**Background**

Potato packers fill bags and boxes at a conveyor and still stack many of them by hand. They need a track-mounted palletising robot, with a light-curtain gate through which full pallets leave the cell. The maker is a small machine builder with its own welding and machine shop.

**Goals**

- Carry 100 kg, gripper included, under a level tool flange. The load hangs within 15 degrees of plumb, its centre up to 250 mm below the flange and 50 mm off the axis.
- Tip up to 40 kg on its side, and turn any load to any heading.
- Work along at least 1.6 m of the line, travelling at 1.5 m/s.
- Pick up to 1.9 m out from the track's centre line, with the flange 1.6 m above the floor.
- Stack from 0.7 to 1.4 m out, with the flange anywhere from 0.65 to 2.0 m above the floor.
- The gate passes loads 0.9 m wide and 2.2 m high. Its width and height adjust by 100 mm either way.

**Constraints**

- Tool flange to ISO 9409-1-125-6-M10.
- A separate cabinet at one end of the track supplies 400 V drive outputs, 24 V and air at 6 bar. The motors together may take 14.3 kW.
- Robot, stand and gate weigh at most 1.3 t. Load and supply cables aside, everything stays within 3.2 m along the line.
- Every axis holds its load without power. A robot that overruns the track's end at full speed is stopped by mechanical means.
- The hall is dusty with dry soil. The stand and the gate are anchored to its concrete floor.
- Twenty a year, at a middle price. That volume pays for no dies, and the shop's lathe can't take a shaft a metre long.

## Design

**What the load asks of the arm**

The tool flange will sit some 190 mm below the wrist's pitch axis, so the load's centre can hang 441 mm below that axis. At 15 degrees from plumb and 50 mm off the tool axis, it lies 0.16 m to one side: 0.441 × sin 15° + 0.05 × cos 15°. The pitch drive must therefore hold 100 × 9.81 × 0.162 = 159 N m. With 40 kg on its side it must hold about 174 N m.

At the pick point, 1.9 m out, the load puts 981 × (1.90 + 0.16) = 2,020 N m on the shoulder. I estimate the arm's own weight at another 1,500 N m, which makes about 3,520 N m. This number shapes most of the machine.

**Where the shoulder stands**

A track on the floor is the obvious choice, but the carriage would then carry a tall mast. Braking with 3 kN at a shoulder height of 1.85 m gives 5.5 kN m, or 15 kN on guide blocks 360 mm apart. If the track lies on a beam 1.3 m up, the shoulder stands only 545 mm above it, and the same sum gives 4.5 kN. The rails are also away from the soil and the pallets. I take the beam, on two columns.

The links are 1,035 and 1,100 mm long. Opened to 165 degrees they reach 2,117 mm. With the upper arm level and the forearm plumb, the flange comes down to 1,845 − 1,100 − 191 = 554 mm. At a flange height of 0.65 m the wrist covers 0.59 to 1.48 m out, so the whole stacking band is inside. The forearm runs beside the upper arm, so the links can fold to 23 degrees.

**No counterweight, no parallelogram**

To halve the shoulder's load, a counterweight 0.4 m behind the axis would need about 450 kg. That breaks the mass limit and doubles what the track must move. A parallelogram would keep the flange level without a motor, but it can't tip a box on its side. So the arm has four driven joints, and with the track that makes five axes.

| Axis | Needed | Rated / peak | Motor and ratio |
|---|---|---|---|
| Shoulder | about 3,520 N m | 3,900 / 7,000 | 7 kW, 171:1 |
| Elbow | about 1,500 N m | 1,600 / 2,800 | 3.8 kW, 161:1 |
| Wrist pitch | 159 to 174 N m | 200 / 400 | 0.75 kW, 118:1 |
| Tool turn | about 20 N m, plus acceleration | 110 / 200 | 0.75 kW, 70:1 |
| Track | acceleration only | 1.2 / 3 kN | 2 kW, 10:1 |

The arm's reducers are bought cycloidal units whose own main bearings carry the links; the track has a planetary gearbox. Every motor has a brake. The shoulder's holds 45 × 171 = 7,700 N m, the elbow's 16 × 161 = 2,580 and the pitch axis's 3.2 × 118 = 380, before losses.

At the full 2.12 m the shoulder needs about 3,900 N m and the elbow slightly more than its 1,600. The last 0.2 m is therefore no place to hold a full load for long.

**Driving the wrist from behind the elbow**

The two wrist motors weigh 3.6 kg each. Mounted at the wrist they would put about 150 N m on the shoulder at full reach, where nothing is left. Behind the elbow they put on only about 50, so they stand there, and spur gears drive a 25 mm tube with a 10 mm shaft inside it. In the wrist fork, bevel gears turn both drives outward, and a toothed belt in each cheek takes them to the pitch axis.

The price is more parts, and a coupling in the control: the turn drive passes the pitch axis, so its motor must also turn whenever the wrist pitches. Tube and shaft are 1,140 and 1,176 mm long, too long for the lathe. Both are sawn from stock, milled for their keys and ground. How the shop cuts the tube's circlip grooves and end bores is still to be settled.

**Castings for the arm, welding for the stand**

Upper arm, forearm, wrist fork and hand are hollow A356 sand castings, hardened to T6. A pattern suits twenty a year where a die doesn't, and one casting combines box section, reducer seats and stop dogs. Seats and faces are then milled.

The beam is a 400 × 200 × 8 mm steel tube. The leaning arm twists it, and a closed section takes that easily: 3,520 N m / (2 × 392 × 192 × 8 mm³) = 2.9 MPa, and S235 yields in shear at about 135. Two thick-walled tubes on top carry size 35 rails, 300 mm apart. The arm's moment pulls at the rear rail with 3,520 / 0.3 = 11.7 kN, before the carriage's weight is deducted. The rail's centre lies 50 mm inside the bearer's outer edge, so welds along that edge alone would be bent open at every lift. I put sixteen stitches outside and sixteen opposite them, at each bearer's inner foot. After welding the beam is stress-relieved, and both bearers' tops are ground in one plane.

The pedestal is a rolled 8 mm shell with a web, ribs and a heavy ring for the shoulder reducer. The rack lies on the rear bearer's inner side with its teeth facing sideways, so soil doesn't settle in them. A 32-tooth pinion of module 3 gives 300 rpm × π × 0.096 m = 1.5 m/s.

**Running off the end**

Two inductive switches see a cam 425 mm before the buffer, which is 360 mm before the shock absorber touches. The brake's 2.5 kN stops about 530 kg, the motor's inertia included, in 330 mm with 60 ms of delay.

If that fails, the carriage, arm and load, about 450 kg at 1.5 m/s, bring 506 J. Rotor and gearbox add about 90 J, and a motor still pushing adds 3 kN × 75 mm = 225 J. A polyurethane buffer takes only some tens of joules, so at each end a hydraulic shock absorber with a 75 mm stroke, good for 1,300 J, touches 65 mm before the buffer. The end force is about 1.5 × 820 J / 75 mm = 16.4 kN.

**Cables and hoses**

The lines enter through two connectors at the far end of the beam, run inside it and rise into an energy chain between the rails. From a junction box on the carriage, one ribbed conduit loops over the shoulder and winds on to a drum at the elbow, so it doesn't hang in the wrist motors' way.

**The gate**

Square tubes slide in one another: 50 mm posts in 60 mm sleeves, and a 40 mm bar in the two halves of the lintel. Clamp screws hold them, and a pin in each sleeve catches a post above the light curtain. To change the width, one foot is anchored anew.

**Assembly and service**

The columns are anchored and the beam is bolted on. The rear rail is pushed against reference pins, and the front rail and the rack are gauged from it. Carriage, pedestal and shoulder drive follow, then the upper arm. Forearm and wrist are built on the bench and hung on as one; the tool disc follows, and the gate comes last. The shoulder motor comes off without opening the reducer's grease, and six screws release the wrist. A joint's brake comes off with its motor, so before the shoulder's or the elbow's is unscrewed, a hoist must hold the arm beyond that joint. Before the pitch motor comes off, the hand must hang plumb and unloaded. The polyurethane stop pads of shoulder and elbow are renewed after a blow at full speed.

**Check against the brief**

- 100 kg under a level flange: not shown yet. The shoulder needs 3,520 N m of its 3,900 and the elbow about 1,500 of its 1,600. The arm's weight is an estimate, so it must be weighed and both are to be tested. If the elbow needs more, it takes a larger reducer.
- 40 kg on its side: met, 174 N m from the load and an estimated 12 from the hand's own weight, against 200. Any heading: met, 180 degrees each way.
- Travel: met, 1,720 mm of working stroke at 1.5 m/s. An outstretched arm can't pass the gate, so the gate stands 0.21 m beyond the beam's near end, and an overrunning arm stops 0.15 m short of it. With the gate 0.7 m further in, at most 1.3 m would be left, and the arm would strike it before reaching the near stop.
- Safety at the gate: missed. The arm works within 0.3 m of the light curtain, though someone walking in covers 0.6 m in the 0.38 s that the carriage takes to stop. The gate therefore also needs a door that unlocks only once the arm stands still, which adds to its price. It must slide, since a hinged one would swing out past the 3.2 m. Its leaf, its rail and its lock have to be worked out, and how they follow the gate's width and height.
- Pick reach: met, 2.12 m. Stacking band: met at all its corners; the upper ones put the wrist 0.78 and 1.44 m from the shoulder, and the links span 0.43 to 2.12.
- Gate: met, 1,070 mm between the sleeves, 990 between the feet and 2,468 under the lintel. It rises 160 mm and drops 140, and the lintel's halves can close by 172 and open by more than 100.
- Flange standard: met, six M10 and a 10 mm pin hole on a 125 mm circle, recess 80, boss 160. Motor power: 14.3 kW at the shafts, the whole limit. With losses, all five at full load would take more, so the drives must cap their joint draw; no cap is set yet.
- Mass: met on an estimate of 1,070 kg without the door, to be weighed.
- Length: met without the door, about 3.11 m from the gate's feet to the chain's loop, with the carriage at the far end of its travel.
- Holding without power: met by the brakes above; the tool turn's holds 3.2 × 70 = 224 N m against 20, and the track is level.
- Overrun: the absorbers take 1.6 times the energy needed. The stop tilts the arm on the shoulder reducer's bearing with an estimated 11 kN m at full reach, against about 14. A stroke of 50 mm would save room on the track, but its end force of 22.5 kN would make that nearly 15, which is too much. The arm's thrust along that axis, some 7 kN, comes on top. The elbow's bearing has more to spare, and the wrist's bearings are not yet worked out. All are to be confirmed with the suppliers and tested.
- Anchoring: holes for four M20 anchors under each column and two M12 under each gate post are drawn. The anchors' pull, overrun included, must be calculated before release.
- Soil and dust: to be tested. Price: not costed.

The model that follows has no door in its gate yet. It can't be released until it has one.

design.py (build123d, millimetres) builds the pieces and their assembly, and ends with product, the parts list, where each made piece names the folder of its shop programs. Its other words: bodies: what moves as one, the first standing still; joins: how the copies of a body hold; joints: a tree, each at 0 in the pose drawn; stops: copies that meet at the end of a range; loops: pins that close a linkage; couples: gears, screws, belts and cables; followers: pushed along until they touch; cables: drawn only; order: each copy with the way it comes from, and how far; show: about six seconds of the product at work; stands: false if it is held, hung or bolted down; mounted: what a wall, door or bench holds; yearly: how many are made in a year; spec: the ratings, loads, sizes and flows of such a product; drives: what moves each axis; tools: tool points with their payload. Part 1 of 6:

FILE: design.py
"""Track-mounted palletising robot with five axes, and the light-curtain portal of its cell."""

import math
from bisect import bisect
from functools import cache
from itertools import accumulate
from typing import NamedTuple

from build123d import *


# ---------------------------------------------------------------- columns and beam (x along the track, the arm works toward -y)
BEAM_L, BEAM_W, BEAM_Z = 2600, 400, 1000
TUBE_H, TUBE_WALL, TUBE_R = 200, 8, 16
BEARER_W, BEARER_H, BEARER_WALL, BEARER_R = 90, 100, 10, 4
SKIM, RAIL_PIN, RAIL_PIN_EVERY = 0.5, (6, 14, 5), 4  # stock that is ground off after welding; the rear rail's reference pins: size and height
END_T, END_WINDOW = 6, (300, 90)
END_COVER, END_SCREWS = (364, 132, 3), (340, 110)
COLUMN_X, COLUMN, COLUMN_WALL, COLUMN_R = (1025, 2280), (300, 400), 8, 20
HEAD, HEAD_T, PAD_T, HEAD_BOLTS, HEAD_WINDOW = (500, 400), 16, 20, (420, 330), (240, 320)
FOOT, FOOT_T, ANCHORS, ANCHOR_D = 600, 25, 500, 26
RAIL_Y, RAIL_L, RAIL_W, RAIL_H, RAIL_PITCH, RAIL_HOLES = 150, 2560, 34, 29, 80, 32  # profile rail, size 35
BLOCK_L, BLOCK_W, BLOCK_H, BLOCK_SCREWS, BLOCK_X = 110, 70, 48, 50, (65, 425)
STRAP_W, STRAP_T, STRAP_LEG, STRAP_CROWN, STRAP_TIP, STRAP_SCREW_Z, STRAP_SCREW_X = 60, 5, 85, 39, 12, (-28, -60), 28
STRIKER_T, STRIKER_FOOT, STRIKER_FORK = 20, 33, (25, 7)  # the plate that closes a strap's inner end over the rail, and its fork beside the rail
LEG_T, LEG_X, LEG_TOP, LEG_SCREW_X = 25, (10, 210), 20, 190  # a stop's inner leg, which spreads a blow along the bearer
ANVIL_T, ANVIL_BASE, ANVIL_POST, ANVIL_KNEE = 25, (60, 8), (35, 70), 30  # what a shock absorber strikes: length and height of its base and of its post, and where the slope between them ends
ANVIL_FACES = (110, 35)  # from each end of the beam to the struck face
STITCH, STITCH_PITCH, STITCHES = (12, 60), 153, 16  # the welds along each bearer: width and length
INNER_STITCH_LEG = 8  # a fillet at the bearer's inner foot, opposite each of those welds
RUN_OUT, END_ZONE = 75, 425  # from the buffers to the working stroke, and to where both switches see the end cam; a stop from full speed takes 330
CAM, CAM_L, CAM_TOP, CAM_SCREWS = (25, 40, 4), 525, 15, (220, 30)  # an angle on the front bearer's inner face; its screws' pitch and drop
RACK_M, RACK_TEETH, RACK_SIDE, RACK_X, RACK_Z, RACK_PITCH, RACK_HOLES = 3, 216, 29, 340, 1268, 125, 16
LEDGE_W, LEDGE_H, LEDGE_BACK, LEDGE_LIP, PINION_TEETH = 25, 30, 6, 5, 32
WAY_D, WAY_X, EARTH_X = 50, 1400, 2562  # the cables' way out of the tube, and the earth screw under it
SOCKET_PLATE_T, SOCKET_Y, SOCKET_WAY, SOCKET_PITCH = 4, (-78, 78), (36, 112, 2), (32, 130)  # the far end's cover, with the panel cut-out and screws of two connectors of size 24B
LINK_PITCH, LINK_H, LINKS, CHAIN_R, CHAIN_X = 75, 56, 20, 130, 1660
LINK_W, LINK_SCREWS, CHAIN_Y, TROUGH, TROUGH_PLAY = 125, (-35, 35), -12.5, (5, 40, 800), 5  # the chain runs between two bars, 25 from the rack and 10 from the cams
LANES = {"shoulder": (14, -36), "motors": (14, -16), "signals": (12, 3), "brakes": (11, 21), "air": (8, 37)}  # the lines in the chain: diameter and place

TUBE_TOP = BEAM_Z + TUBE_H
BEAM_TOP = TUBE_TOP + BEARER_H - SKIM
TUBE_L = BEAM_L - 2 * END_T
BEARER_Y = (BEAM_W - BEARER_W) / 2
CHANNEL = BEAM_W / 2 - BEARER_W
COLUMN_H = BEAM_Z - PAD_T - HEAD_T - FOOT_T
RACK_L = RACK_TEETH * math.pi * RACK_M
RACK_Y = CHANNEL - LEDGE_BACK
PINION_Y = RACK_Y - RACK_SIDE + RACK_M - RACK_M * PINION_TEETH / 2

# ---------------------------------------------------------------- carriage (pedestal: X up, Y to the front, Z along the shoulder axis)
CARRIAGE_X, PLATE_L, PLATE_W, PLATE_T = 1425, 490, 374, 15
SHOULDER_Z, ARCH_R, ARCH_L, SHELL_T = 1845, 185, 187, 8
RECESS, RIB_T, CROSS_RIB_H, BRACE_TOP, BRACE_ANGLE, GUSSET_TOP, GUSSET_TIP = 60, 10, 87, -188, 43, 48, 98
WEB_T, WEB_BORE, FLOOR_T, SILL_Y, FLOOR_END = 12, 264, 16 - SKIM, 134, 150
BUFFER_BLOCK, SWITCH_PAD, APRON_T, APRON_PLAY = (45, 40, 25), (80, 30, 10), 12, 0.5
BUFFER_D, BUFFER_L, BUFFER_H, BUFFER_STUD, SPARE_HOLE = 50, 60, 13, 10, (10, 14, 125)
ABSORBER_D, ABSORBER_L, ABSORBER_STROKE, ABSORBER_ROD = 45, 145, 75, 14  # hydraulic shock absorber, M45 x 1.5
ABSORBER_COLLAR, ABSORBER_HEAD, ABSORBER_PISTON = (42, 10), (35, 15), (25, 10)  # diameter and length
ABSORBER_Y, BUFFER_SQUEEZE = (-40, 90), 10  # the near one passes the cams, the far one the chain; a buffer shares the end of the stroke
MOUNT, MOUNT_AT, MOUNT_SCREWS, MOUNT_SUNK, MOUNT_SLIT = (56, 80, 25), (30, 81), 60, 3, 2  # an absorber's two clamping feet stand a whole number of its pitches apart
THRUST_PIN, THRUST_PIN_PITCH = (8, 24), 36  # two pins behind the rear foot place an absorber and take its thrust
DRIVE_X, DRIVE_PLATE, DRIVE_T, DRIVE_SLOTS = 295, 196, 12, 160
DRIVE_WASHER = (10.5, 28, 4)  # DIN 6340, across each slot
GEARBOX_D, GEARBOX_PCD, GEARBOX_H, GEARBOX_NOSE, TRACK_RATIO = 110, 156, 100, 55, 10
TOW_X, TOW_W, TOW_T, TOW_FOOT, TOW_TOP = 428, 120, 6, 32, 64
BOX, BOX_X, BOX_DROP, BOX_WALL, BOX_LID = (450, 72, 125), 10, 18, 4, 38
BOX_WAYS, BOX_WAY_Z, BOX_WAY_D, CONDUIT_X = (130, 200, 270), 72, 62, 208
BOARD, BOARD_T, BOARD_CORNER, BOARD_PITCH, BOARD_AT = (140, 58), 1.6, 2, (65, 50), (220, 12, 17)
INLET_AT, RELEASE_AT, PLUG_AT, PLUG_PITCH = (-62, 14), (38, -23), (-32, -9), 20  # the board's sockets
BOX_SCREW_X, BOX_STAYS, BOX_EARTH, GLAND_X = (64, 330), ((46, 88), (380, 90)), (78, 52), 160
LIMIT_AT, LIMIT_PITCH = (210, -97), 70  # the track's two switches: 3 over a cam, 18 over the bearer and 27 from the rail
LEAD_CLIP, LEAD_CLIP_W, LEAD_CLIP_T, LEAD_CLIP_X, LEAD_CLIP_SCREW = (11, 5), 10, 1.5, 331, 13  # it holds the switches' twin lead up over the front rail: opening, width, wall, place, and its screw's offset
SWITCH_PLATE, SWITCH_AT, SWITCH_SCREWS = (78, 142, 4), (-219, -107), ((-244, -162), (-194, -162))
SHOULDER_SENSOR, SHOULDER_SENSOR_AT = ((70, 40, 40), 30), (-208, -90)  # size and screw pitch
OUTLET, LIMIT_SENSOR = ((44, 34, 38), 30), ((36, 18, 30), 24)
TARGET_ANGLE, TARGET_Z = 188, 90  # the screw that the shoulder's switch sees in the parked pose
# Each dog, lug and pad of the hard stops is a sector. A dog: its radii, the angles of its faces, and its height. A pad: its radii, its span, and its height
SHOULDER_DOG, SHOULDER_PAD, PAD_LIP, OVERRUN = ((153, 175), (246, 286), 75), ((151.5, 176.5), 31, 56), (12, 8), 3
ELBOW_DOG, ELBOW_PAD, LUG_SPAN, PAD_SCREW = ((123, 151), (189, 209), 30), ((122, 152), 22, 27), 20, 5
MARK, ELBOW_MARK = (4, 8), 280  # pairs of holes that a gauge lines up to zero a joint
DRAFT, STOCK = 1, 3  # castings: degrees, and stock on machined faces
EDGE, CAST_EDGE = 0.4, 2  # the break on open cut edges of pieces too large to tumble, and the round on cast rims

PLATE_Z = BEAM_TOP + BLOCK_H
BASE_X = PLATE_Z + PLATE_T - SHOULDER_Z
TRACK = (STRAP_W + BUFFER_L - CARRIAGE_X, BEAM_L - STRAP_W - BUFFER_L - PLATE_L - CARRIAGE_X)

# ---------------------------------------------------------------- upper arm (X along it, Z from its outer face)
ARM_X, ARM_L, ARM_W, ARM_T, HUB_R, ARM_BLEND, ARM_EDGE, ARM_BACK_EDGE = 1300, 1035, 250, 106, 180, 280, 38, 8
ARM_WALL, ARM_PARTING, ARM_FLOOR, ARM_SEAT, ARM_RECESS, DOG_BOSS = 14, 45, 50, 44, (272, 206), (90, 22)
ARM_WINDOWS, ARM_WINDOW, ARM_COVER = (340, 720), (170, 110), (214, 154, 3)
CONDUIT_D = 36
STAY_AT, STAY_W, STAY_T, STAY_H, STAY_ANGLE, STAY_FOOT, STAY_TOP, STAY_CLIP = (510, -95), 60, 6, 212, 45, 50, 60, (36, 30)  # the bracket that holds the conduit outside the wrist motors' sweep; its clip's place and turn
CLUSTERS = (30, 150, 270)
SHOULDER_BOLTS = ((10, 192, (-31, -19.5, 0, 19.5, 31)), (16, 152, (-11, 11)))  # thread, circle, degrees from the cluster's middle
ELBOW_BOLTS = ((8, 124, (-23, -7.5, 7.5, 23)), (12, 86, (0,)))
SHOULDER_PLUGS, ELBOW_PLUGS = (86, (240, 300)), (60, (228, 315))
ELBOW_PIN, ELBOW_PIN_ANGLES = (12, 32), (90, 210)  # spring pins between the clusters

# ---------------------------------------------------------------- forearm (X along its shafts, Y to the rear, Z along the elbow axis)
FORE_X, FORE_L, ELBOW_Y, HEAD_R, HEAD_FACE, HEAD_BACK, HEAD_EDGE = 1510, 1100, -35, 121, -71, 72, 20
FORE_ROWS = ((0, 120, 70, 8), (75, 115, 70, 7), (230, 98, 70, 5), (390, 82, 70, 4), (590, 73, 67, 4), (780, 66, 64, 4), (930, 62, 62, 4))  # x, half depth, half width, fullness
FORE_WALL, FORE_END_WALL, FORE_WAYS = 9, 36, (44, 50)
WELL_D, WELL_Z, WELL_T, HEAD_RING, HEAD_PILOT = 172, 30, 13, 37, 12  # the elbow motor's well
HOLD_PCD, HOLD_ANGLE = 132, 31  # sunk holes under the motor's flange, by which the casting is screwed to the router
TOP_PAD, TOP_PAD_Y, TOP_PAD_W = -123, (-60, 52), 84
OUTLET_ANGLE, OUTLET_R, OUTLET_Z = 256, 124, -46
DISC_CLIP, END_LAND = (134, 32), 56  # the conduit's holder on the drum's disc; how far the wrist plate's seat reaches past the axis
HOSE_HOLES, HOSE_MOUTHS, HOSE_SINK = ((868, 893), 50), (-69, -67.5), 13.5
DISC_R, DISC_T, DISC_PCD, DRUM_R, DRUM_T, DRUM_L, DRUM_AT = 145, 4, 188, 110, 2, 66, (20, 0)
DRUM_FLANGE, DRUM_FLANGE_ARC = (150, 3), (45, 185)  # it keeps the conduit on the drum
GUIDE_R, GUIDE_W, GUIDE_ARC, GUIDE_BARS, TIE_BAR = (111, 145), 62, (-108, 6), 7, (4, 16, 70)
GEAR_M, GEAR_TEETH, GEAR_FACE, GEAR_HUBS, GEAR_PLAY, MOTOR_Y = 1.5, 40, 10, (19, 10), 0.1, 56
MOTOR_SHOULDER, TUBE_SEAL, CROSS_SEAL = (24, 4), (25, 40, 7), (12, 24, 4)
CIRCLIP = (23.9, 1.2, 1.3)  # DIN 471 - 25: groove, thickness, groove's width
GEAR_PLATE_T, GEAR_CASE, GEAR_CASE_Z, GEAR_CASE_H, GEAR_ROOF = 24, (208, 116), 12, 61, 10
TUBE_D, TUBE_BORE, SHAFT_D, STEADY_X = 25, 17, 10, (220, 600)  # concentric wrist shafts
COUPLING_D, COUPLING_Z, COUPLING_HUB, COUPLING_JAW, SPIDER_BORE = 40, (-60, -6), 19, 16, 18  # the elbow motor's jaw coupling, which passes the drive tube
QUILL_NOSE, QUILL_FLANGE, QUILL_TAIL, QUILL_WAY, QUILL_SCREWS = (54, 13), (72, 17.5), (44, 92), 38, (32, 54)  # diameters, and where each ends
TUBE_RETAINER, TUBE_RETAINER_BORE, BEARING_FLOAT, QUILL_LIP, SPACER = (50, 68, 3), 41, 1, 35, (28, 1.2, 70)

MOTOR_Z = math.sqrt((GEAR_M * GEAR_TEETH) ** 2 - MOTOR_Y**2)
GEAR_FLOOR = TOP_PAD - GEAR_PLATE_T
TUBE_START = GEAR_FLOOR - GEAR_HUBS[0] - GEAR_FACE
SHAFT_START = TUBE_START - GEAR_HUBS[1] - GEAR_FACE

# ---------------------------------------------------------------- wrist (origin on the pitch axis, X toward the tool)
FORK_TOP, FORK_R, FORK_Z, FORK_EDGE, THROAT, GAP, GAP_R = -160, 70, 108, 30, -124, (-52, 63), 18
WRIST_PLATE_T, WRIST_PLATE, WRIST_PCD, WRIST_SCREWS = 18, (136, 208), 96, (48, 80)
CROSS_X, TUNNEL_R, CAVE_R, CAVE_Z, PITCH_PAD = -107, 34, 27.5, 44, (72, 60)
COVER_R, COVER_T, COVER_RIM, POCKET_Z = (35, 44), 3, 9, 80
BEVEL_M, SMALL_BEVEL, LARGE_BEVEL = 1.5, (20, 6, 22, 28), (32, 8, 38, 52)  # teeth, face, hub, hub's end from the apex
PITCH_BEVEL_END, GREASE_X, GREASE_Z, SHIM = 38, -142, 24, (10, 13, 0.5)
CROSS_D, CROSS_END, CROSS_SEAT, CROSS_TIP = 12, 13, 48, 97.5
PULLEY_TEETH, BELT_PITCH, BELT_W, PULLEY_Z, PULLEY_W = (20, 30), 5, 15, 85, 19  # HTD 5M
ROLLER_D, ROLLER_AT, ROLLER_THROW, BELT_BACK = 30, (-58, 8), 2, 1.8  # the belts' tensioners
TRUNNION_D, TRUNNION_FLANGE, TRUNNION_T, TRUNNION_PCD, RETAINER, RETAINER_PCD = 48, 68, 10, 56, (46, 24, 2), 37
SUPPORT_FLOAT = 0.5  # from the support bearing to the trunnion's shoulder, which keeps it in the hand
HAND_R, HAND_Z, NECK_R, NECK_STEP, NECK_END = 70, (-49, 44), 66, 88, 133
TOOL_HUB_D, TOOL_HUB_L, TOOL_PILOT, TOOL_PCD, TOOL_PIN_R, TOOL_D, TOOL_T = 88, 26, 25, 42, 32, 270, 10
FLANGE_PCD, FLANGE_BORE, FLANGE_BOSS = 125, (80, 8), (160, 6)  # ISO 9409-1-125-6-M10: recess 80 H7, pilot 160 h8

FORE_END = FORE_L + FORK_TOP - WRIST_PLATE_T
TUBE_END = FORE_L + CROSS_X - SMALL_BEVEL[3] - 1
SHAFT_END = FORE_L + CROSS_X - CROSS_END

# ---------------------------------------------------------------- portal
PORTAL_X, PORTAL_Y, PORTAL_H = -209, (-710, -1840), 2518
SLEEVE, POST, BAR = (60, 4, 7), (50, 4, 6), (40, 2, 4)  # square tubes: side, wall, corner
SLEEVE_TOP, POST_FROM, HEAD_TUBE_L, BAR_L, SLOT, CLAMP_Z, GUSSET = 2054, 1770, 505, 700, (40, 200, 1916), (1940, 2015), (55, 5)
PORTAL_FOOT, PORTAL_ANCHORS, SLEEVE_WAYS, POST_STOP = (220, 140, 10), 160, (100, 1590), (8, 14, 1625)  # the pin under a post: size, place and height
CURTAIN, CURTAIN_Z, LAMP_Z, LAMP_Y, LAMP_D, PORTAL_PAD = (34, 44, 1200), 298, 1684, 72, 52, (40, 15, 78)
SIGHT_HOLE = (14, 1873)

# ---------------------------------------------------------------- pose and ranges, in degrees
LEAN, FOLD, PITCH = 11, 25, 21
LEAN_RANGE, FOLD_RANGE, PITCH_RANGE, TURN_RANGE = (-20, 90), (23, 165), 100, 180  # the links fold to 20 on their stop, before the wrist can reach the arch
SKEW = math.degrees(math.atan2(-ELBOW_Y, FORE_L))


class Servo(NamedTuple):
    """A servo motor with brake and encoder: flange, pilot, bolt circle, screw, shaft, key, lengths and rotor."""
    side: float
    pilot: float
    pcd: float
    screw: int
    flange_t: float
    shaft: float
    shaft_l: float
    key: float
    length: float
    cap: float
    rotor: float
    stack: float


class Reducer(NamedTuple):
    """A cycloidal reducer, measured from its output face: output, case, flange, case screws, input and ratio."""
    output: float
    case: float
    flange: float
    flange_z: tuple
    length: float
    pcd: float
    screw: int
    screws: int
    input: float
    ratio: int


SERVO_180 = Servo(180, 114.3, 200, 12, 18, 35, 79, 10, 260, 40, 104, 130)
SERVO_130 = Servo(130, 110, 145, 8, 12, 22, 55, 6, 180, 40, 76, 85)
SERVO_80 = Servo(80, 70, 90, 6, 8, 19, 40, 6, 178, 36, 44, 70)
SHOULDER_GEAR = Reducer(222, 255, 295, (67, 103), 131, 275, 12, 24, 56, 171)
ELBOW_GEAR = Reducer(160, 198, 238, (65, 95), 104, 218, 10, 16, 36, 161)
PITCH_GEAR = Reducer(80, 104, 136, (4, 16), 42, 120, 6, 12, 24, 79)
TOOL_GEAR = Reducer(88, 100, 132, (2, 16), 53, 116, 6, 8, 20, 47)
ADAPTER_D, ADAPTER_T, ADAPTER_PCD, SHAFT_SEAL, O_RING = 250, 36, 232, (55, 72, 8), (190, 3)
BEARINGS = {"6001": (12, 28, 8), "6005": (25, 47, 12), "6800": (10, 19, 5), "6805": (25, 37, 7), "6909": (45, 68, 12)}
FIT, CLOSE_FIT, WIDE_FIT = 0.04, 0.08, 0.15  # play of a pilot in a bored seat, in the two that line up a coupling, and in a large one that is milled round
COARSE = {3: 0.5, 4: 0.7, 5: 0.8, 6: 1, 8: 1.25, 10: 1.5, 12: 1.75, 16: 2, 20: 2.5}
CLEARANCE = {3: 3.4, 4: 4.5, 5: 5.5, 6: 6.6, 8: 9, 10: 11, 12: 13.5, 16: 17.5}
COUNTERBORE = {4: 8, 5: 9.5, 6: 11, 8: 14, 10: 17.5, 12: 19, 16: 26}
CAP_HEAD = {3: 5.5, 4: 7, 5: 8.5, 6: 10, 8: 13, 10: 16, 12: 18, 16: 24}
TAPER_PLUGS = {10: (1, 8), 16: (1.5, 10)}  # DIN 906: pitch and length
BOLT_HEAD = {10: (16, 6.4), 16: (24, 10)}  # across flats, height

# ---------------------------------------------------------------- helpers
PX, NX, PY, NY, PZ, NZ = (1, 0, 0), (-1, 0, 0), (0, 1, 0), (0, -1, 0), (0, 0, 1), (0, 0, -1)
UP = (Align.CENTER, Align.CENTER, Align.MIN)
CUT = Mode.SUBTRACT
SLOPE = math.tan(math.radians(DRAFT))


class Holes(NamedTuple):
    """Like holes: the way out of their mouths, the mouths, drill and depth, then thread, counterbore, countersink or reamer."""
    way: tuple
    spots: list
    d: float
    depth: float
    through: bool = False
    tap: int = 0
    thread: float = 0
    head: tuple = (0, 0)
    sink: float = 0
    ream: bool = False
    pitch: float = 0


def tapped(way, spots, m, thread, through=False):
    return Holes(way, spots, round(m - COARSE[m], 2), thread if through else thread + 3 * COARSE[m], through, m, thread)


def plug_hole(way, spots, m, depth):
    """The seat of a taper plug: its fine thread ends two turns under the plug, and only the drill goes on."""
    pitch, length = TAPER_PLUGS[m]
    return Holes(way, spots, m - pitch, depth, tap=m, thread=length + 2 * pitch, pitch=pitch)


def set_screw_hole(way, spot, m, outer, bore):
    """A thread through one wall of a hub."""
    return tapped(way, [spot], m, outer / 2, True)._replace(thread=(outer - bore) / 2)


def clear(way, spots, m, depth, sunk=0):
    return Holes(way, spots, CLEARANCE[m], depth, True, head=(COUNTERBORE[m], sunk) if sunk else (0, 0))


def plain(way, spots, d, depth):
    return Holes(way, spots, d, depth, True)


def reamed(way, spots, d, depth, through=False):
    return Holes(way, spots, d, depth, through, ream=True)


def doweled(way, spots, d, depth, play, through=True):
    """The holes that go over two dowels: the first places the piece, and the second, with play for the scatter of the pitch, clocks it."""
    return [reamed(way, [p], size, depth, through) for p, size in zip(spots, (d, d + play))]


def mark(r, angle, z, centre=(0, 0)):
    """A zero mark in a rim."""
    return reamed((*polar(1, angle), 0), [(*polar(r, angle, centre), z)], *MARK)


def polar(r, angle, centre=(0, 0)):
    return centre[0] + r * math.cos(math.radians(angle)), centre[1] + r * math.sin(math.radians(angle))


def ring(pcd, count, start=0, centre=(0, 0)):
    return [polar(pcd / 2, start + 360 * k / count, centre) for k in range(count)]


def corners(a, b, centre=(0, 0)):
    return [(centre[0] + i * a / 2, centre[1] + j * b / 2) for i, j in ((1, 1), (-1, 1), (-1, -1), (1, -1))]


def row(pitch, count, centre=0):
    return [centre + pitch * (k - (count - 1) / 2) for k in range(count)]


def from_top(points):
    """Points in the forearm's Y and Z, as a plate sees them that rises toward the motors."""
    return [(-y, z) for y, z in points]


def on_z(z, points):
    return [(a, b, z) for a, b in points]


def on_x(x, points):
    return [(x, a, b) for a, b in points]


def on_y(y, points):
    return [(a, y, b) for a, b in points]


def facing(point, way):
    return Plane(origin=point, z_dir=way).location


def seats(holes, lift=0):
    """Where the screws of these holes bear."""
    return [facing(p, holes.way) * Pos(0, 0, lift - holes.head[1]) for p in holes.spots]


def outline(points, plane=Plane.XY):
    return plane * Face(Wire.make_polygon([Vector(*p) for p in points]))


def spin(profile, mode=Mode.ADD, at=Location()):
    """Revolves an outline of (radius, height) about the Z axis of at."""
    axis = Axis.Z.located(at)
    revolve(at * outline(profile, Plane.XZ), axis, mode=mode)


def rod(d, z0, z1, centre=(0, 0), mode=Mode.ADD):
    with Locations((*centre, min(z0, z1))):
        Cylinder(d / 2, abs(z1 - z0), align=UP, mode=mode)


def rod_x(d, x0, x1, centre=(0, 0), mode=Mode.ADD):
    with Locations(facing((min(x0, x1), *centre), PX)):
        Cylinder(d / 2, abs(x1 - x0), align=UP, mode=mode)


def block(xs, ys, zs, mode=Mode.ADD):
    with Locations((min(xs), min(ys), min(zs))):
        Box(max(xs) - min(xs), max(ys) - min(ys), max(zs) - min(zs), align=Align.MIN, mode=mode)


def seat(d, z, depth, centre=(0, 0), lead=0.5):
    """A bore from the face at z, with a lead-in; a negative depth goes down."""
    s = math.copysign(1, depth)
    spin([(0, z), (d / 2 + lead, z), (d / 2, z + s * lead), (d / 2, z + depth), (0, z + depth)], CUT, Pos(*centre))


def break_rim(r, z, start, span, centre=(0, 0)):
    """Breaks a stretch of the round outer edge of a face that looks down."""
    corner = outline([(r - 2 * EDGE, z - EDGE), (r + EDGE, z - EDGE), (r + EDGE, z + 2 * EDGE)], Plane.XZ)
    revolve(Pos(*centre) * Rot(0, 0, start) * corner, Axis((*centre, 0), PZ), span, mode=CUT)


def drill(groups):
    """Cuts the holes; blind ones end in the drill's point."""
    tools = []
    for h in groups:
        r, deep = h.d / 2, h.depth + 0.01 * h.through
        top = [(h.head[0] / 2, 0), (h.head[0] / 2, -h.head[1]), (r, -h.head[1])] if h.head[0] else [(r, 0)]
        if h.tap:
            top, r = ([(h.tap / 2, 0)], h.tap / 2) if h.through else ([(h.tap / 2, 0), (h.tap / 2, -h.thread), (r, -h.thread)], r)
        if h.sink:
            top[:1] = [(h.sink / 2, 0), (top[0][0], top[0][0] - h.sink / 2)]
        shape = outline([(0, 0.5), (top[0][0], 0.5), *top[bool(h.sink) ^ 1:], (r, -deep), (0, -deep - 0.6 * r * (not h.through))], Plane.XZ)
        tool = Solid.revolve(shape, 360, Axis.Z)
        tools += [facing(p, h.way) * tool for p in h.spots]
    add(tools, mode=CUT)


def rounded(a, b, r, window=None):
    with BuildSketch() as s:
        RectangleRounded(a, b, r)
        if window:
            RectangleRounded(*window, mode=CUT)
    return s.sketch


def hollow(a, b, wall, r):
    """The section of a rectangular tube."""
    with BuildSketch() as s:
        RectangleRounded(a, b, r)
        if r > wall:
            RectangleRounded(a - 2 * wall, b - 2 * wall, r - wall, mode=CUT)
        else:
            Rectangle(a - 2 * wall, b - 2 * wall, mode=CUT)
    return s.sketch


def sector(radii, angles):
    """A piece of a ring."""
    start, end = ([polar(r, a) for r in radii] for a in angles)
    arcs = [Edge.make_three_point_arc(a, polar(r, sum(angles) / 2), b) for a, r, b in zip(start, radii, end)]
    face = Face(Wire([Edge.make_line(*start), arcs[1], Edge.make_line(*end[::-1]), arcs[0]]))
    return face if face.normal_at().Z > 0 else -face


def lug(radii, angles, root, face, tip):
    """A cast sector, with draft on its four sides from root to tip; its ends lie at their angles where it leaves the face."""
    (a, b), lean = radii, abs(tip - root) * SLOPE
    solid = Solid.revolve(Rot(0, 0, angles[0] - 2) * outline([(a, root), (b, root), (b - lean, tip), (a + lean, tip)], Plane.XZ), angles[1] - angles[0] + 4, Axis.Z)
    for angle, side in zip(angles, (1, -1)):
        solid = solid.split(Plane((0, 0, face), z_dir=(*polar(side, angle + 90), math.copysign(SLOPE, root - tip))))
    return solid


def rims(part, axis=Axis.Z):
    """The outlines of a piece's two broad faces."""
    return [edge for end in (0, -1) for edge in part.faces().filter_by(axis).sort_by(axis)[end].outer_wire().edges()]


def plate(sketch, t, holes=(), broken=False):
    with BuildPart() as p:
        extrude(sketch, t, dir=PZ)
        if broken:
            chamfer(rims(p), EDGE)
        if holes:
            drill(holes)
    return p.part


def keyway(bore, key, z0, z1):
    """A hub's keyway to DIN 6885, toward +X."""
    block((0, bore / 2 + key / 2), (-key / 2 - 0.01, key / 2 + 0.01), (z0, z1), CUT)


def key_on(shaft, key, z0, z1):
    """The key that a bought shaft comes with, toward +X."""
    block((0, shaft / 2 + 0.4 * key), (-key / 2, key / 2), (z0, z1))


class Key(NamedTuple):
    """A parallel key to DIN 6885: its width and length, and how far over the axis its seat's floor lies."""
    w: float
    length: float
    floor: float


PULLEY_KEY, GEAR_KEY, TUBE_KEY = Key(4, 12, CROSS_D / 2 - 2.5), Key(3, 14, SHAFT_D / 2 - 1.8), Key(4, 12, TUBE_D / 2 - 2.5)


def half_tooth(m, teeth, radius, play):
    """Half the angle of an involute tooth at that radius, in radians."""
    involute = lambda a: math.tan(a) - a
    base = m * teeth / 2 * math.cos(math.radians(20))
    return (math.pi / 2 - play / m) / teeth + involute(math.radians(20)) - involute(math.acos(min(1, base / radius)))


def spur(m, teeth, play=GEAR_PLAY):
    """A spur gear's outline, with a tooth on +X."""
    radii = [m * (teeth / 2 + k) for k in (-1.25, -0.8, 0, 1)]
    edges = []
    for k in range(teeth):
        at = lambda r, side, k=k: polar(r, 360 * k / teeth + side * math.degrees(half_tooth(m, teeth, r, play)))
        rise, fall = [at(r, -1) for r in radii], [at(r, 1) for r in radii[::-1]]
        edges += [Edge.make_line(*rise[:2]), Edge.make_three_point_arc(*rise[1:]), Edge.make_line(rise[-1], fall[0]),
                  Edge.make_three_point_arc(*fall[:3]), Edge.make_line(*fall[2:]), Edge.make_line(fall[-1], at(radii[0], -1, k + 1))]
    return Face(Wire(edges))


def section(x, y, half_y, half_z, full):
    """A full oval across X; both halves lean in from the parting."""
    edges = []
    for high in (half_z, -half_z):
        lean = 1.5 * SLOPE * half_z
        turns = [k * math.pi / 400 for k in range(401)]
        rise = [math.sin(t) ** (2 / full) if 0 < k < 400 else 0 for k, t in enumerate(turns)]
        fine = [Vector(x, y + (half_y - lean * r) * math.copysign(abs(math.cos(t)) ** (2 / full), math.cos(t)), high * r) for t, r in zip(turns, rise)]
        run = [0, *accumulate((b - a).length for a, b in zip(fine, fine[1:]))]
        spots = [(bisect(run, s := run[-1] * k / 12) - 1, s) for k in range(1, 12)]
        points = [fine[0], *(fine[i] + (fine[i + 1] - fine[i]) * ((s - run[i]) / (run[i + 1] - run[i])) for i, s in spots), fine[-1]]
        ways = [Vector(0, -lean, way * high).normalized() * (run[-1] / 12) for way in (1, -1)]
        edges.append(Edge.make_spline(points, ways, parameters=list(range(13)), scale=False))
    return Wire(edges)


# ================================================================ castings
def cluster(pcd, angles, centre=(0, 0)):
    return [polar(pcd / 2, c + a, centre) for c in CLUSTERS for a in angles]


def on_rim(r, parting, angle, z, m, thread, centre=(0, 0)):
    """A thread square to the drafted rim of a hub."""
    return tapped(tuple(Vector(*polar(1, angle), SLOPE).normalized()), [(*polar(r - (z - parting) * SLOPE, angle, centre), z)], m, thread)


def oval_screws(x):
    a, b = (ARM_WINDOW[0] - ARM_WINDOW[1]) / 2, (ARM_WINDOW[1] + ARM_COVER[1]) / 4
    return [(x + a + b, 0), (x - a - b, 0), *corners(2 * a + 20, 2 * b - 2, (x, 0))]


ARM_SCREWS = [clear(NZ, on_z(0, cluster(pcd, angles, (x, 0))), m, ARM_FLOOR, m + 4)._replace(sink=COUNTERBORE[m] + 2 * EDGE)
              for x, bolts in ((0, SHOULDER_BOLTS), (ARM_L, ELBOW_BOLTS)) for m, pcd, angles in bolts]
ARM_PLUGS = plug_hole(NZ, on_z(0, [polar(pcd / 2, a, (x, 0)) for x, (pcd, angles) in ((0, SHOULDER_PLUGS), (ARM_L, ELBOW_PLUGS)) for a in angles]), 16, 20)
ARM_GREASE = plain(PZ, [(x, y, ARM_SEAT) for x, y, _ in ARM_PLUGS.spots], 6.6, ARM_SEAT)
ARM_POCKETS = Holes(PZ, on_z(ARM_FLOOR, [p[:2] for p in ARM_PLUGS.spots]), 15, 11)  # they take the heads of the screws that hold the casting on the router
ELBOW_PINS = [polar(ELBOW_BOLTS[0][1] / 2, a) for a in ELBOW_PIN_ANGLES]
ARM_PINS = Holes(PZ, [(ARM_L + x, y, ARM_SEAT) for x, y in ELBOW_PINS], ELBOW_PIN[0], ELBOW_PIN[1] / 2 + 1)
ARM_MARK = mark(ARM_W / 2 - (TARGET_Z - ARM_PARTING) * SLOPE, ELBOW_MARK, TARGET_Z, (ARM_L, 0))
ARM_TARGET = on_rim(HUB_R, ARM_PARTING, TARGET_ANGLE, TARGET_Z, 12, 24)
ARM_COVER_HOLES = tapped(PZ, on_z(ARM_T, [p for x in ARM_WINDOWS for p in oval_screws(x)]), 5, ARM_WALL, True)
STAY_SCREWS = [(-30, y) for y in row(32, 2)]
ARM_STAY = tapped(PZ, on_z(ARM_T, [(STAY_AT[0] + y, STAY_AT[1] - x) for x, y in STAY_SCREWS]), 8, ARM_WALL, True)
ARM_PADS = tapped(PZ, on_z(ARM_T, [polar(sum(ELBOW_PAD[0]) / 2, a + side * PAD_SCREW, (ARM_L, 0)) for a, side in zip(ELBOW_DOG[1], (-1, 1))]), 6, DOG_BOSS[1], True)


def arm_outline():
    with BuildSketch() as s:
        Circle(HUB_R)
        with Locations((ARM_L / 2, 0)):
            SlotCenterToCenter(ARM_L, ARM_W)
        fillet(s.vertices().filter_by_position(Axis.X, 1, HUB_R), ARM_BLEND)
    return s.sketch


def oval(size):
    with BuildSketch() as s:
        SlotOverall(*size[:2])
    return s.sketch


@cache
def arm_skin():
    with BuildPart() as p:
        profile = Pos(0, 0, ARM_PARTING) * arm_outline()
        extrude(profile, ARM_T - ARM_PARTING, dir=PZ, taper=DRAFT)
        extrude(profile, ARM_PARTING, dir=NZ, taper=DRAFT)
        fillet(p.faces().sort_by(Axis.Z)[0].edges(), ARM_EDGE)
        fillet(p.faces().sort_by(Axis.Z)[-1].edges(), ARM_BACK_EDGE)
        for x, d in zip((0, ARM_L), ARM_RECESS):
            spin([(0, ARM_FLOOR), (d / 2 - 4, ARM_FLOOR), (d / 2, ARM_FLOOR + 4), (d / 2 + 1.5, ARM_T), (0, ARM_T)], CUT, Pos(x, 0))
        fillet([edge for rim in p.faces().sort_by(Axis.Z)[-1].inner_wires() for edge in rim.edges()], CAST_EDGE)
        for x, (radii, angles, high) in ((0, SHOULDER_DOG), (ARM_L, ELBOW_DOG)):
            add(Pos(x, 0) * lug(radii, angles, ARM_T - ARM_BACK_EDGE, ARM_T, ARM_T + high))
    return p.part


@cache
def arm_prints():
    with BuildPart() as p:
        for x in ARM_WINDOWS:
            extrude(Pos(x, 0, ARM_T - ARM_WALL) * oval(ARM_WINDOW), ARM_WALL + 40, dir=PZ, taper=DRAFT)
    return p.part


@cache
def arm_core():
    with BuildPart() as p:
        with BuildSketch(Plane.YZ):
            with Locations((0, ARM_T / 2)):
                RectangleRounded(ARM_W - 2 * ARM_WALL, ARM_T - 2 * ARM_WALL, ARM_EDGE - ARM_WALL)
        extrude(amount=ARM_L)
        rod(2 * (HUB_R - ARM_WALL), 0, ARM_T, mode=CUT)
        rod(ARM_RECESS[1] + 2 * ARM_WALL, 0, ARM_T, (ARM_L, 0), CUT)
        rod(DOG_BOSS[0], ARM_T - DOG_BOSS[1], ARM_T, polar(sum(ELBOW_DOG[0]) / 2, sum(ELBOW_DOG[1]) / 2, (ARM_L, 0)), CUT)
        add(arm_prints())
    return p.part


def make_upper_arm():
    with BuildPart() as p:
        add(arm_skin())
        add(arm_core(), mode=CUT)
        for x, gear in ((0, SHOULDER_GEAR), (ARM_L, ELBOW_GEAR)):
            seat(gear.output + WIDE_FIT, ARM_FLOOR, ARM_SEAT - ARM_FLOOR, (x, 0))
        drill([*ARM_SCREWS, ARM_PLUGS, ARM_PINS, ARM_MARK, ARM_TARGET, ARM_COVER_HOLES, ARM_STAY, ARM_PADS])
        drill([ARM_GREASE])
        drill([ARM_POCKETS])
    return p.part


ELBOW = (0, ELBOW_Y)
FOLD_STOP, REACH_STOP = (a + side * (ELBOW_PAD[1] + OVERRUN) - 180 + SKEW + fold for a, fold, side in zip(ELBOW_DOG[1], FOLD_RANGE, (-1, 1)))
LUGS = ((FOLD_STOP - LUG_SPAN, FOLD_STOP), (REACH_STOP, REACH_STOP + LUG_SPAN))
LUG_TOP, HEAD_SEAT = HEAD_FACE - ELBOW_DOG[2], 2 * ELBOW_DOG[0][0]
HEAD_RIM = HEAD_R + HEAD_FACE * SLOPE
OPEN_RIMS = [(a[1] + 1, (b[0] - a[1]) % 360 - 2) for a, b in zip(LUGS, LUGS[::-1])]  # the rim of the reducer's seat between the lugs: start and sweep
OUTLET_SIDE = Pos(*ELBOW) * Rot(0, 0, OUTLET_ANGLE)
DISC_SCREWS = [polar(DISC_PCD / 2, a) for a in row(62, 4)]
PAD_SCREWS, PAD_PINS = corners(78, 66, (-3, 0)), [(-42, 0), (36, 0)]
END_BOLTS, END_PINS = ring(WRIST_PCD, 6), ring(WRIST_PCD, 2, 90)
FORE_FRONT = tapped(NZ, on_z(HEAD_FACE, ring(ELBOW_GEAR.pcd, ELBOW_GEAR.screws, 0, ELBOW)), 10, 24)
FORE_BACK = [tapped(PZ, on_z(WELL_Z, ring(SERVO_130.pcd, 4, 45, ELBOW)), 8, WELL_T, True), tapped(PZ, on_z(HEAD_BACK, [(x, y + ELBOW_Y) for x, y in DISC_SCREWS]), 6, 12)]
FORE_ENDS = [tapped(NX, on_x(TOP_PAD, PAD_SCREWS), 8, 17), reamed(NX, on_x(TOP_PAD, PAD_PINS), 8, 14),
             tapped(PX, on_x(FORE_END, END_BOLTS), 10, 22), reamed(PX, on_x(FORE_END, END_PINS), 8, 14)]
FORE_OUTLET = tapped((*polar(1, OUTLET_ANGLE), 0), [(*polar(OUTLET_R, OUTLET_ANGLE, ELBOW), OUTLET_Z + z) for z in row(OUTLET[1], 2)], 4, 8)
FORE_MARK = mark(HEAD_R + OUTLET_Z * SLOPE, ELBOW_MARK - 180 + FOLD + SKEW, OUTLET_Z, ELBOW)._replace(sink=MARK[0] + 2 * EDGE)
FORE_HOSE = tapped(NY, [(x, y, z) for x, y in zip(HOSE_HOLES[0], HOSE_MOUTHS) for z in row(HOSE_HOLES[1], 2)], 10, 16)._replace(sink=HOSE_SINK)
FORE_HOLDS = plain(PZ, on_z(WELL_Z + STOCK, ring(HOLD_PCD, 4, HOLD_ANGLE, ELBOW)), 6.6, STOCK + WELL_T)
FORE_POCKETS = Holes(PZ, FORE_HOLDS.spots, 15, STOCK + 5)


def fore_loft(inset):
    return Solid.make_loft([section(x, ELBOW_Y * (1 - x / FORE_L), a - inset, b - inset, full) for x, a, b, full in FORE_ROWS])


@cache
def fore_skin():
    """The forearm as its pattern forms it: head, tapered tube, pads, stop lugs, and stock on both ends and on the reducer's seat."""
    rough = HEAD_FACE - STOCK
    with BuildPart() as p:
        spin([(0, rough), (HEAD_R + rough * SLOPE, rough), (HEAD_R, 0), (HEAD_R - HEAD_BACK * SLOPE, HEAD_BACK), (0, HEAD_BACK)], at=Pos(*ELBOW))
        fillet(p.faces().sort_by(Axis.Z)[-1].edges(), HEAD_EDGE)
        add(fore_loft(0))
        end = FORE_END + STOCK + 0.5
        extrude(outline([(end, 0), (end - 80 * SLOPE, 80), (FORE_L, 80), (FORE_L, -80), (end - 80 * SLOPE, -80)], Plane.XZ), 99, both=True, mode=CUT)
        pad = Pos(TOP_PAD - STOCK - 1 + 35, sum(TOP_PAD_Y) / 2) * rounded(70, TOP_PAD_Y[1] - TOP_PAD_Y[0], 6)
        for way in (PZ, NZ):
            half = extrude(pad, TOP_PAD_W / 2, dir=way, taper=DRAFT, mode=Mode.PRIVATE).solid()
            add(half.fillet(CAST_EDGE, half.faces().sort_by(Axis((0, 0, 0), way))[-1].edges()))
        extrude(OUTLET_SIDE * Pos(OUTLET_R + STOCK - 10, 0) * rounded(20, 36, 4), 68, dir=NZ, taper=DRAFT)
        for angles in LUGS:
            stop_lug = lug((HEAD_R - 8, ELBOW_DOG[0][1] + 2), angles, CAST_EDGE, HEAD_FACE, LUG_TOP)
            add(Pos(*ELBOW) * stop_lug.fillet(CAST_EDGE, stop_lug.edges()))
        spin([(0, WELL_Z + STOCK), (WELL_D / 2, WELL_Z + STOCK), (WELL_D / 2 + 1, HEAD_BACK), (0, HEAD_BACK)], CUT, Pos(*ELBOW))
    return p.part


@cache
def fore_prints():
    with BuildPart() as p:
        r, small = ELBOW_GEAR.case / 2 - STOCK, SERVO_130.pilot / 2 - STOCK
        spin([(0, HEAD_FACE - 35), (r - 2, HEAD_FACE - 35), (r, 0), (r, WELL_Z - WELL_T), (small, WELL_Z - WELL_T), (small - 1, HEAD_BACK), (0, HEAD_BACK)], at=Pos(*ELBOW))
        rod_x(FORE_WAYS[0], TOP_PAD - 50, 0)
        rod_x(FORE_WAYS[1], FORE_END - 60, FORE_END + 60)
    return p.part


@cache
def fore_core():
    with BuildPart() as p:
        add(fore_loft(FORE_WALL))
        block((FORE_END - FORE_END_WALL, FORE_L), (-99, 99), (-99, 99), CUT)
        block((HOSE_HOLES[0][0] - 14, FORE_L), (-99, -40), (-99, 99), CUT)
        block((-1, 30), (-199, 199), (-99, 99), CUT)
        rod(2 * HEAD_R, HEAD_FACE, HEAD_FACE + HEAD_RING, ELBOW, CUT)
        rod(84, HEAD_FACE, HEAD_FACE + 18, polar(sum(ELBOW_DOG[0]) / 2, sum(LUGS[0]) / 2, ELBOW), CUT)
        rod(WELL_D + 36, WELL_Z - WELL_T, HEAD_BACK, ELBOW, CUT)
        add(fore_prints())
    return p.part


def make_forearm():
    with BuildPart() as p:
        add(fore_skin())
        add(fore_core(), mode=CUT)
        rod(HEAD_SEAT, LUG_TOP, HEAD_FACE, ELBOW, CUT)
        for stretch in OPEN_RIMS:
            break_rim(HEAD_RIM, HEAD_FACE, *stretch, ELBOW)
        block((TOP_PAD - 10, TOP_PAD), (-80, 80), (-99, 99), CUT)
        block((FORE_END, FORE_L), (-99, 99), (-99, 99), CUT)
        block((FORE_END - 0.5, FORE_L), (-99, 99), (END_LAND, 99), CUT)
        extrude(OUTLET_SIDE * Pos(OUTLET_R + 5, 0) * rounded(10, 44, 1), -HEAD_FACE, dir=NZ, mode=CUT)
        seat(ELBOW_GEAR.case + CLOSE_FIT, HEAD_FACE, HEAD_PILOT, ELBOW)
        rod(WELL_D - 2, WELL_Z, HEAD_BACK, ELBOW, CUT)
        seat(SERVO_130.pilot + CLOSE_FIT, WELL_Z, -WELL_T, ELBOW)
        drill([FORE_FRONT, *FORE_BACK, *FORE_ENDS, FORE_OUTLET, FORE_MARK, FORE_HOSE, FORE_HOLDS])
        drill([FORE_POCKETS])
    return p.part


def cover_outline(inset=0):
    with BuildSketch() as s:
        Circle(COVER_R[1] - inset)
        with Locations((CROSS_X / 2, 0)):
            SlotCenterToCenter(-CROSS_X, 2 * (COVER_R[0] - inset))
        fillet(s.vertices().filter_by_position(Axis.X, -COVER_R[1], -1), 40 + inset)
    return s.sketch


CROSS = (CROSS_X, 0)

COVER_SCREWS = ([polar(COVER_R[1] - COVER_RIM / 2, a) for a in row(36, 7)] + [polar(COVER_R[0] - COVER_RIM / 2, 180 + a, CROSS) for a in row(45, 5)]
                + [(x, side * (COVER_R[0] - COVER_RIM / 2)) for x in (-84, -61, -38) for side in (1, -1)])
FORK_SCREWS = [(y, z) for y in row(WRIST_SCREWS[0], 3) for z in (-WRIST_SCREWS[1], WRIST_SCREWS[1])]
FORK_PINS = [(24, WRIST_SCREWS[1]), (-24, -WRIST_SCREWS[1])]
PITCH_BOLTS, PITCH_PINS = ring(54, 6, 30), ring(54, 2)
FORK_TOP_HOLES = [tapped(NX, on_x(FORK_TOP, FORK_SCREWS), 8, 15), reamed(NX, on_x(FORK_TOP, FORK_PINS), 8, 14)]
FORK_COVER = {s: tapped((0, 0, s), on_z(s * FORK_Z, COVER_SCREWS), 3, 8) for s in (1, -1)}
FORK_RETAINER = {s: tapped((0, 0, s), on_z(s * POCKET_Z, ring(RETAINER_PCD, 3, 0, CROSS) + ring(RETAINER_PCD, 3, 60) * (s > 0)), 4, 8) for s in (1, -1)}
FORK_ROLLER = {s: tapped((0, 0, s), [(ROLLER_AT[0] + ROLLER_THROW, s * ROLLER_AT[1], s * POCKET_Z)], 6, 11) for s in (1, -1)}
FORK_TRUNNION = tapped(NZ, on_z(TRUNNION_T - POCKET_Z, ring(TRUNNION_PCD, 6, 30)), 5, 13)
FORK_GREASE = plug_hole(PY, on_y(FORK_R, [(GREASE_X, z) for z in (-GREASE_Z, GREASE_Z)]), 10, FORK_R - CAVE_R + 1)  # one fills the gears' room, the other vents it
FORK_MARK = mark(FORK_R, 90, GAP[0] - 12)
# The first dowel places the pitch reducer; the second has play for the scatter of the bought holes.
FORK_PITCH = [clear(PZ, on_z(POCKET_Z, PITCH_BOLTS), 8, POCKET_Z - PITCH_PAD[1], 8.5),
              *(reamed(PZ, on_z(POCKET_Z, [p]), d, POCKET_Z - PITCH_PAD[1], True) for p, d in zip(PITCH_PINS, (6, 6.1)))]


def drafted(points):
    """An outline in XZ, drawn to both sides of the parting."""
    with BuildPart() as p:
        for way in (PY, NY):
            extrude(outline(points, Plane.XZ), 90, dir=way, taper=DRAFT)
    return p.part


@cache
def fork_skin():
    """The fork before its gap is cored, with stock on the top and on both cover faces."""
    wide, top = FORK_Z + STOCK, FORK_TOP - STOCK
    with BuildPart() as p:
        with BuildSketch(Plane.XY.offset(-wide)):
            Circle(FORK_R)
            Rectangle(20 - top, 2 * FORK_R, align=(Align.MAX, Align.CENTER))
        extrude(amount=2 * wide)
        fillet([e for e in p.edges() if abs(e.center().Z) > FORK_Z and e.center().X > top], FORK_EDGE)
        spin([(0, 0), (12, 3), (19, 10), (22, 20), (22, 170), (0, 170)], at=facing((-12, -56, -78), NX))
        add(drafted([(top, 0.5 - wide), (90, 0.5 - wide), (90, wide - 0.5), (top, wide - 0.5)]), mode=Mode.INTERSECT)
    return p.part


@cache
def fork_prints():
    """The gap between the cheeks and both belt pockets."""
    with BuildPart() as p:
        with BuildSketch(Plane.XZ):
            with Locations((THROAT, GAP[0])):
                RectangleRounded(110 - THROAT, GAP[1] - GAP[0], GAP_R, align=Align.MIN)
        extrude(amount=FORK_R + 15, both=True)
        for s in (1, -1):
            extrude(Pos(0, 0, s * (POCKET_Z + STOCK)) * cover_outline(COVER_RIM + STOCK), 55, dir=(0, 0, s))
    return p.part


@cache
def fork_cave():
    with BuildPart() as p:
        rod(2 * CAVE_R, -CAVE_Z, CAVE_Z, CROSS)
        block((FORK_TOP - 45, CROSS_X), (-CAVE_R, CAVE_R), (-CAVE_Z, CAVE_Z))
        fillet(p.faces().filter_by(Axis.Z).edges().filter_by(lambda e: e.center().X > FORK_TOP - 40), 5)
    return p.part


@cache
def fork_cores():
    with BuildPart() as p:
        add(fork_prints())
        rod(2 * TUNNEL_R, *GAP, CROSS, CUT)
        block((THROAT, CROSS_X), (-TUNNEL_R, TUNNEL_R), GAP, CUT)
        rod(PITCH_PAD[0], PITCH_PAD[1] - 2, GAP[1], mode=CUT)
        add(fork_cave())
    return p.part


def make_wrist_fork():
    d, outer, width = BEARINGS["6001"]
    with BuildPart() as p:
        add(fork_skin())
        add(fork_cores(), mode=CUT)
        block((FORK_TOP - 10, FORK_TOP), (-99, 99), (-150, 150), CUT)
        rod(PITCH_PAD[0] + 2, PITCH_PAD[1] - 3, PITCH_PAD[1], mode=CUT)
        for s in (1, -1):
            block((-200, 99), (-99, 99), (s * FORK_Z, s * 150), CUT)
            extrude(Pos(0, 0, s * POCKET_Z) * cover_outline(COVER_RIM), 40, dir=(0, 0, s), mode=CUT)
            seat(outer, s * POCKET_Z, s * (CROSS_SEAT - POCKET_Z), CROSS)
            rod(RETAINER[1], s * (CAVE_Z - 1), s * POCKET_Z, CROSS, CUT)
        seat(outer, POCKET_Z, -width)
        rod(RETAINER[1], PITCH_PAD[1], POCKET_Z, mode=CUT)
        rod(TRUNNION_FLANGE + 1, -POCKET_Z, TRUNNION_T - POCKET_Z, mode=CUT)
        seat(TRUNNION_D, TRUNNION_T - POCKET_Z, POCKET_Z - TRUNNION_T + GAP[0])
        drill([*FORK_TOP_HOLES, *FORK_COVER.values(), *FORK_RETAINER.values(), *FORK_ROLLER.values(), FORK_TRUNNION, *FORK_PITCH, FORK_GREASE, FORK_MARK])
    return p.part


HAND_PITCH = tapped(PZ, on_z(HAND_Z[1], ring(PITCH_GEAR.pcd, PITCH_GEAR.screws, 15)), 6, 16)
HAND_TOOL = tapped(PX, on_x(NECK_END, ring(TOOL_GEAR.pcd, TOOL_GEAR.screws, 22.5)), 6, 15)
HAND_PLUG = plug_hole(NY, [(80, -NECK_R, 0)], 10, NECK_R - 36)
HAND_MARKS = [mark(HAND_R, 90, HAND_Z[0] + 12), reamed(PY, [(NECK_END - 24, NECK_R, 0)], *MARK)]
HAND_BORES = (PITCH_PAD[1] - PITCH_GEAR.length - 1, NECK_END + TOOL_GEAR.flange_z[1] - TOOL_GEAR.length - 2)


@cache
def hand_skin():
    (near, far), step, end = (HAND_Z[0] - STOCK, HAND_Z[1] + STOCK), NECK_STEP - STOCK, NECK_END + STOCK
    with BuildPart() as p:
        rod(2 * HAND_R, near, far)
        rod_x(2 * NECK_R, 0, end)
        add(drafted([(-90, near), (step, near), (step, -90), (end, -90), (end, 90), (step, 90), (step, far), (-90, far)]), mode=Mode.INTERSECT)
    return p.part


@cache
def hand_core():
    with BuildPart() as p:
        rod(BEARINGS["6909"][1] - 2 * STOCK, HAND_Z[0] - 35, 0)
        rod(PITCH_GEAR.case - 2 * STOCK, -30, HAND_Z[1] + 35)
        spin([(0, 0), (22, 0), (22, 66), (37, 70), (37, HAND_BORES[1] + STOCK), (TOOL_GEAR.case / 2 - STOCK, HAND_BORES[1] + STOCK), (TOOL_GEAR.case / 2 - STOCK, NECK_END + 35), (0, NECK_END + 35)], at=facing((0, 0, 0), PX))
    return p.part


def make_wrist_housing():
    with BuildPart() as p:
        add(hand_skin())
        add(hand_core(), mode=CUT)
        block((-99, NECK_STEP), (-99, 99), (-99, HAND_Z[0]), CUT)
        block((-99, NECK_STEP), (-99, 99), (HAND_Z[1], 99), CUT)
        block((NECK_END, 200), (-99, 99), (-99, 99), CUT)
        seat(BEARINGS["6909"][1], HAND_Z[0], BEARINGS["6909"][2])
        seat(PITCH_GEAR.case + FIT, HAND_Z[1], HAND_BORES[0] - HAND_Z[1])
        r = (TOOL_GEAR.case + FIT) / 2
        spin([(0, NECK_END), (r + 0.5, NECK_END), (r, NECK_END - 0.5), (r, HAND_BORES[1]), (0, HAND_BORES[1])], CUT, facing((0, 0, 0), PX))
        drill([HAND_PITCH, HAND_TOOL, HAND_PLUG, *HAND_MARKS])
    return p.part


# ================================================================ columns and beam
FOOT_HOLES = plain(PZ, on_z(FOOT_T, corners(ANCHORS, ANCHORS)), ANCHOR_D, FOOT_T)._replace(sink=ANCHOR_D + 2 * EDGE)
HEAD_HOLES = plain(NZ, on_z(0, corners(*HEAD_BOLTS)), 19, HEAD_T)
PAD_HOLES = tapped(NZ, on_z(0, corners(*HEAD_BOLTS)), 16, PAD_T, True)
RAIL_X = row(RAIL_PITCH, RAIL_HOLES)
TOP_WALL = BEARER_WALL - SKIM
CAM_X = [CARRIAGE_X + LIMIT_AT[0] + end + inward * (END_ZONE + LIMIT_PITCH / 2 - CAM_L / 2) for end, inward in zip(TRACK, (1, -1))]
CAM_HOLES = clear(PY, on_y(CAM[2], [(x, CAM_SCREWS[1]) for x in row(CAM_SCREWS[0], 3)]), 5, CAM[2])
BEARER_CAMS = tapped(NY, on_y(-BEARER_W / 2, [(BEAM_L / 2 - x - dx, CAM_TOP - z) for x in CAM_X for dx, _, z in CAM_HOLES.spots]), 5, BEARER_WALL, True)
BEARER_LEG = tapped(NY, on_y(-BEARER_W / 2, [(BEAM_L / 2 - LEG_SCREW_X, z) for z in STRAP_SCREW_Z]), 10, BEARER_WALL, True)
BEARER_PINS = reamed(PZ, on_z(0, [(x, RAIL_Y - BEARER_Y - (RAIL_W + RAIL_PIN[0]) / 2) for x in (*RAIL_X[::RAIL_PIN_EVERY], RAIL_X[-1])]), RAIL_PIN[0], TOP_WALL, True)
BEARER_HOLES = [tapped(PZ, on_z(0, [(x, RAIL_Y - BEARER_Y) for x in RAIL_X]), 8, TOP_WALL, True),
                *(tapped((0, s, 0), on_y(s * BEARER_W / 2, [(x, z) for x in row(BEAM_L - 2 * STRAP_SCREW_X, 2) for z in STRAP_SCREW_Z]), 10, BEARER_WALL, True) for s in (1, -1))]
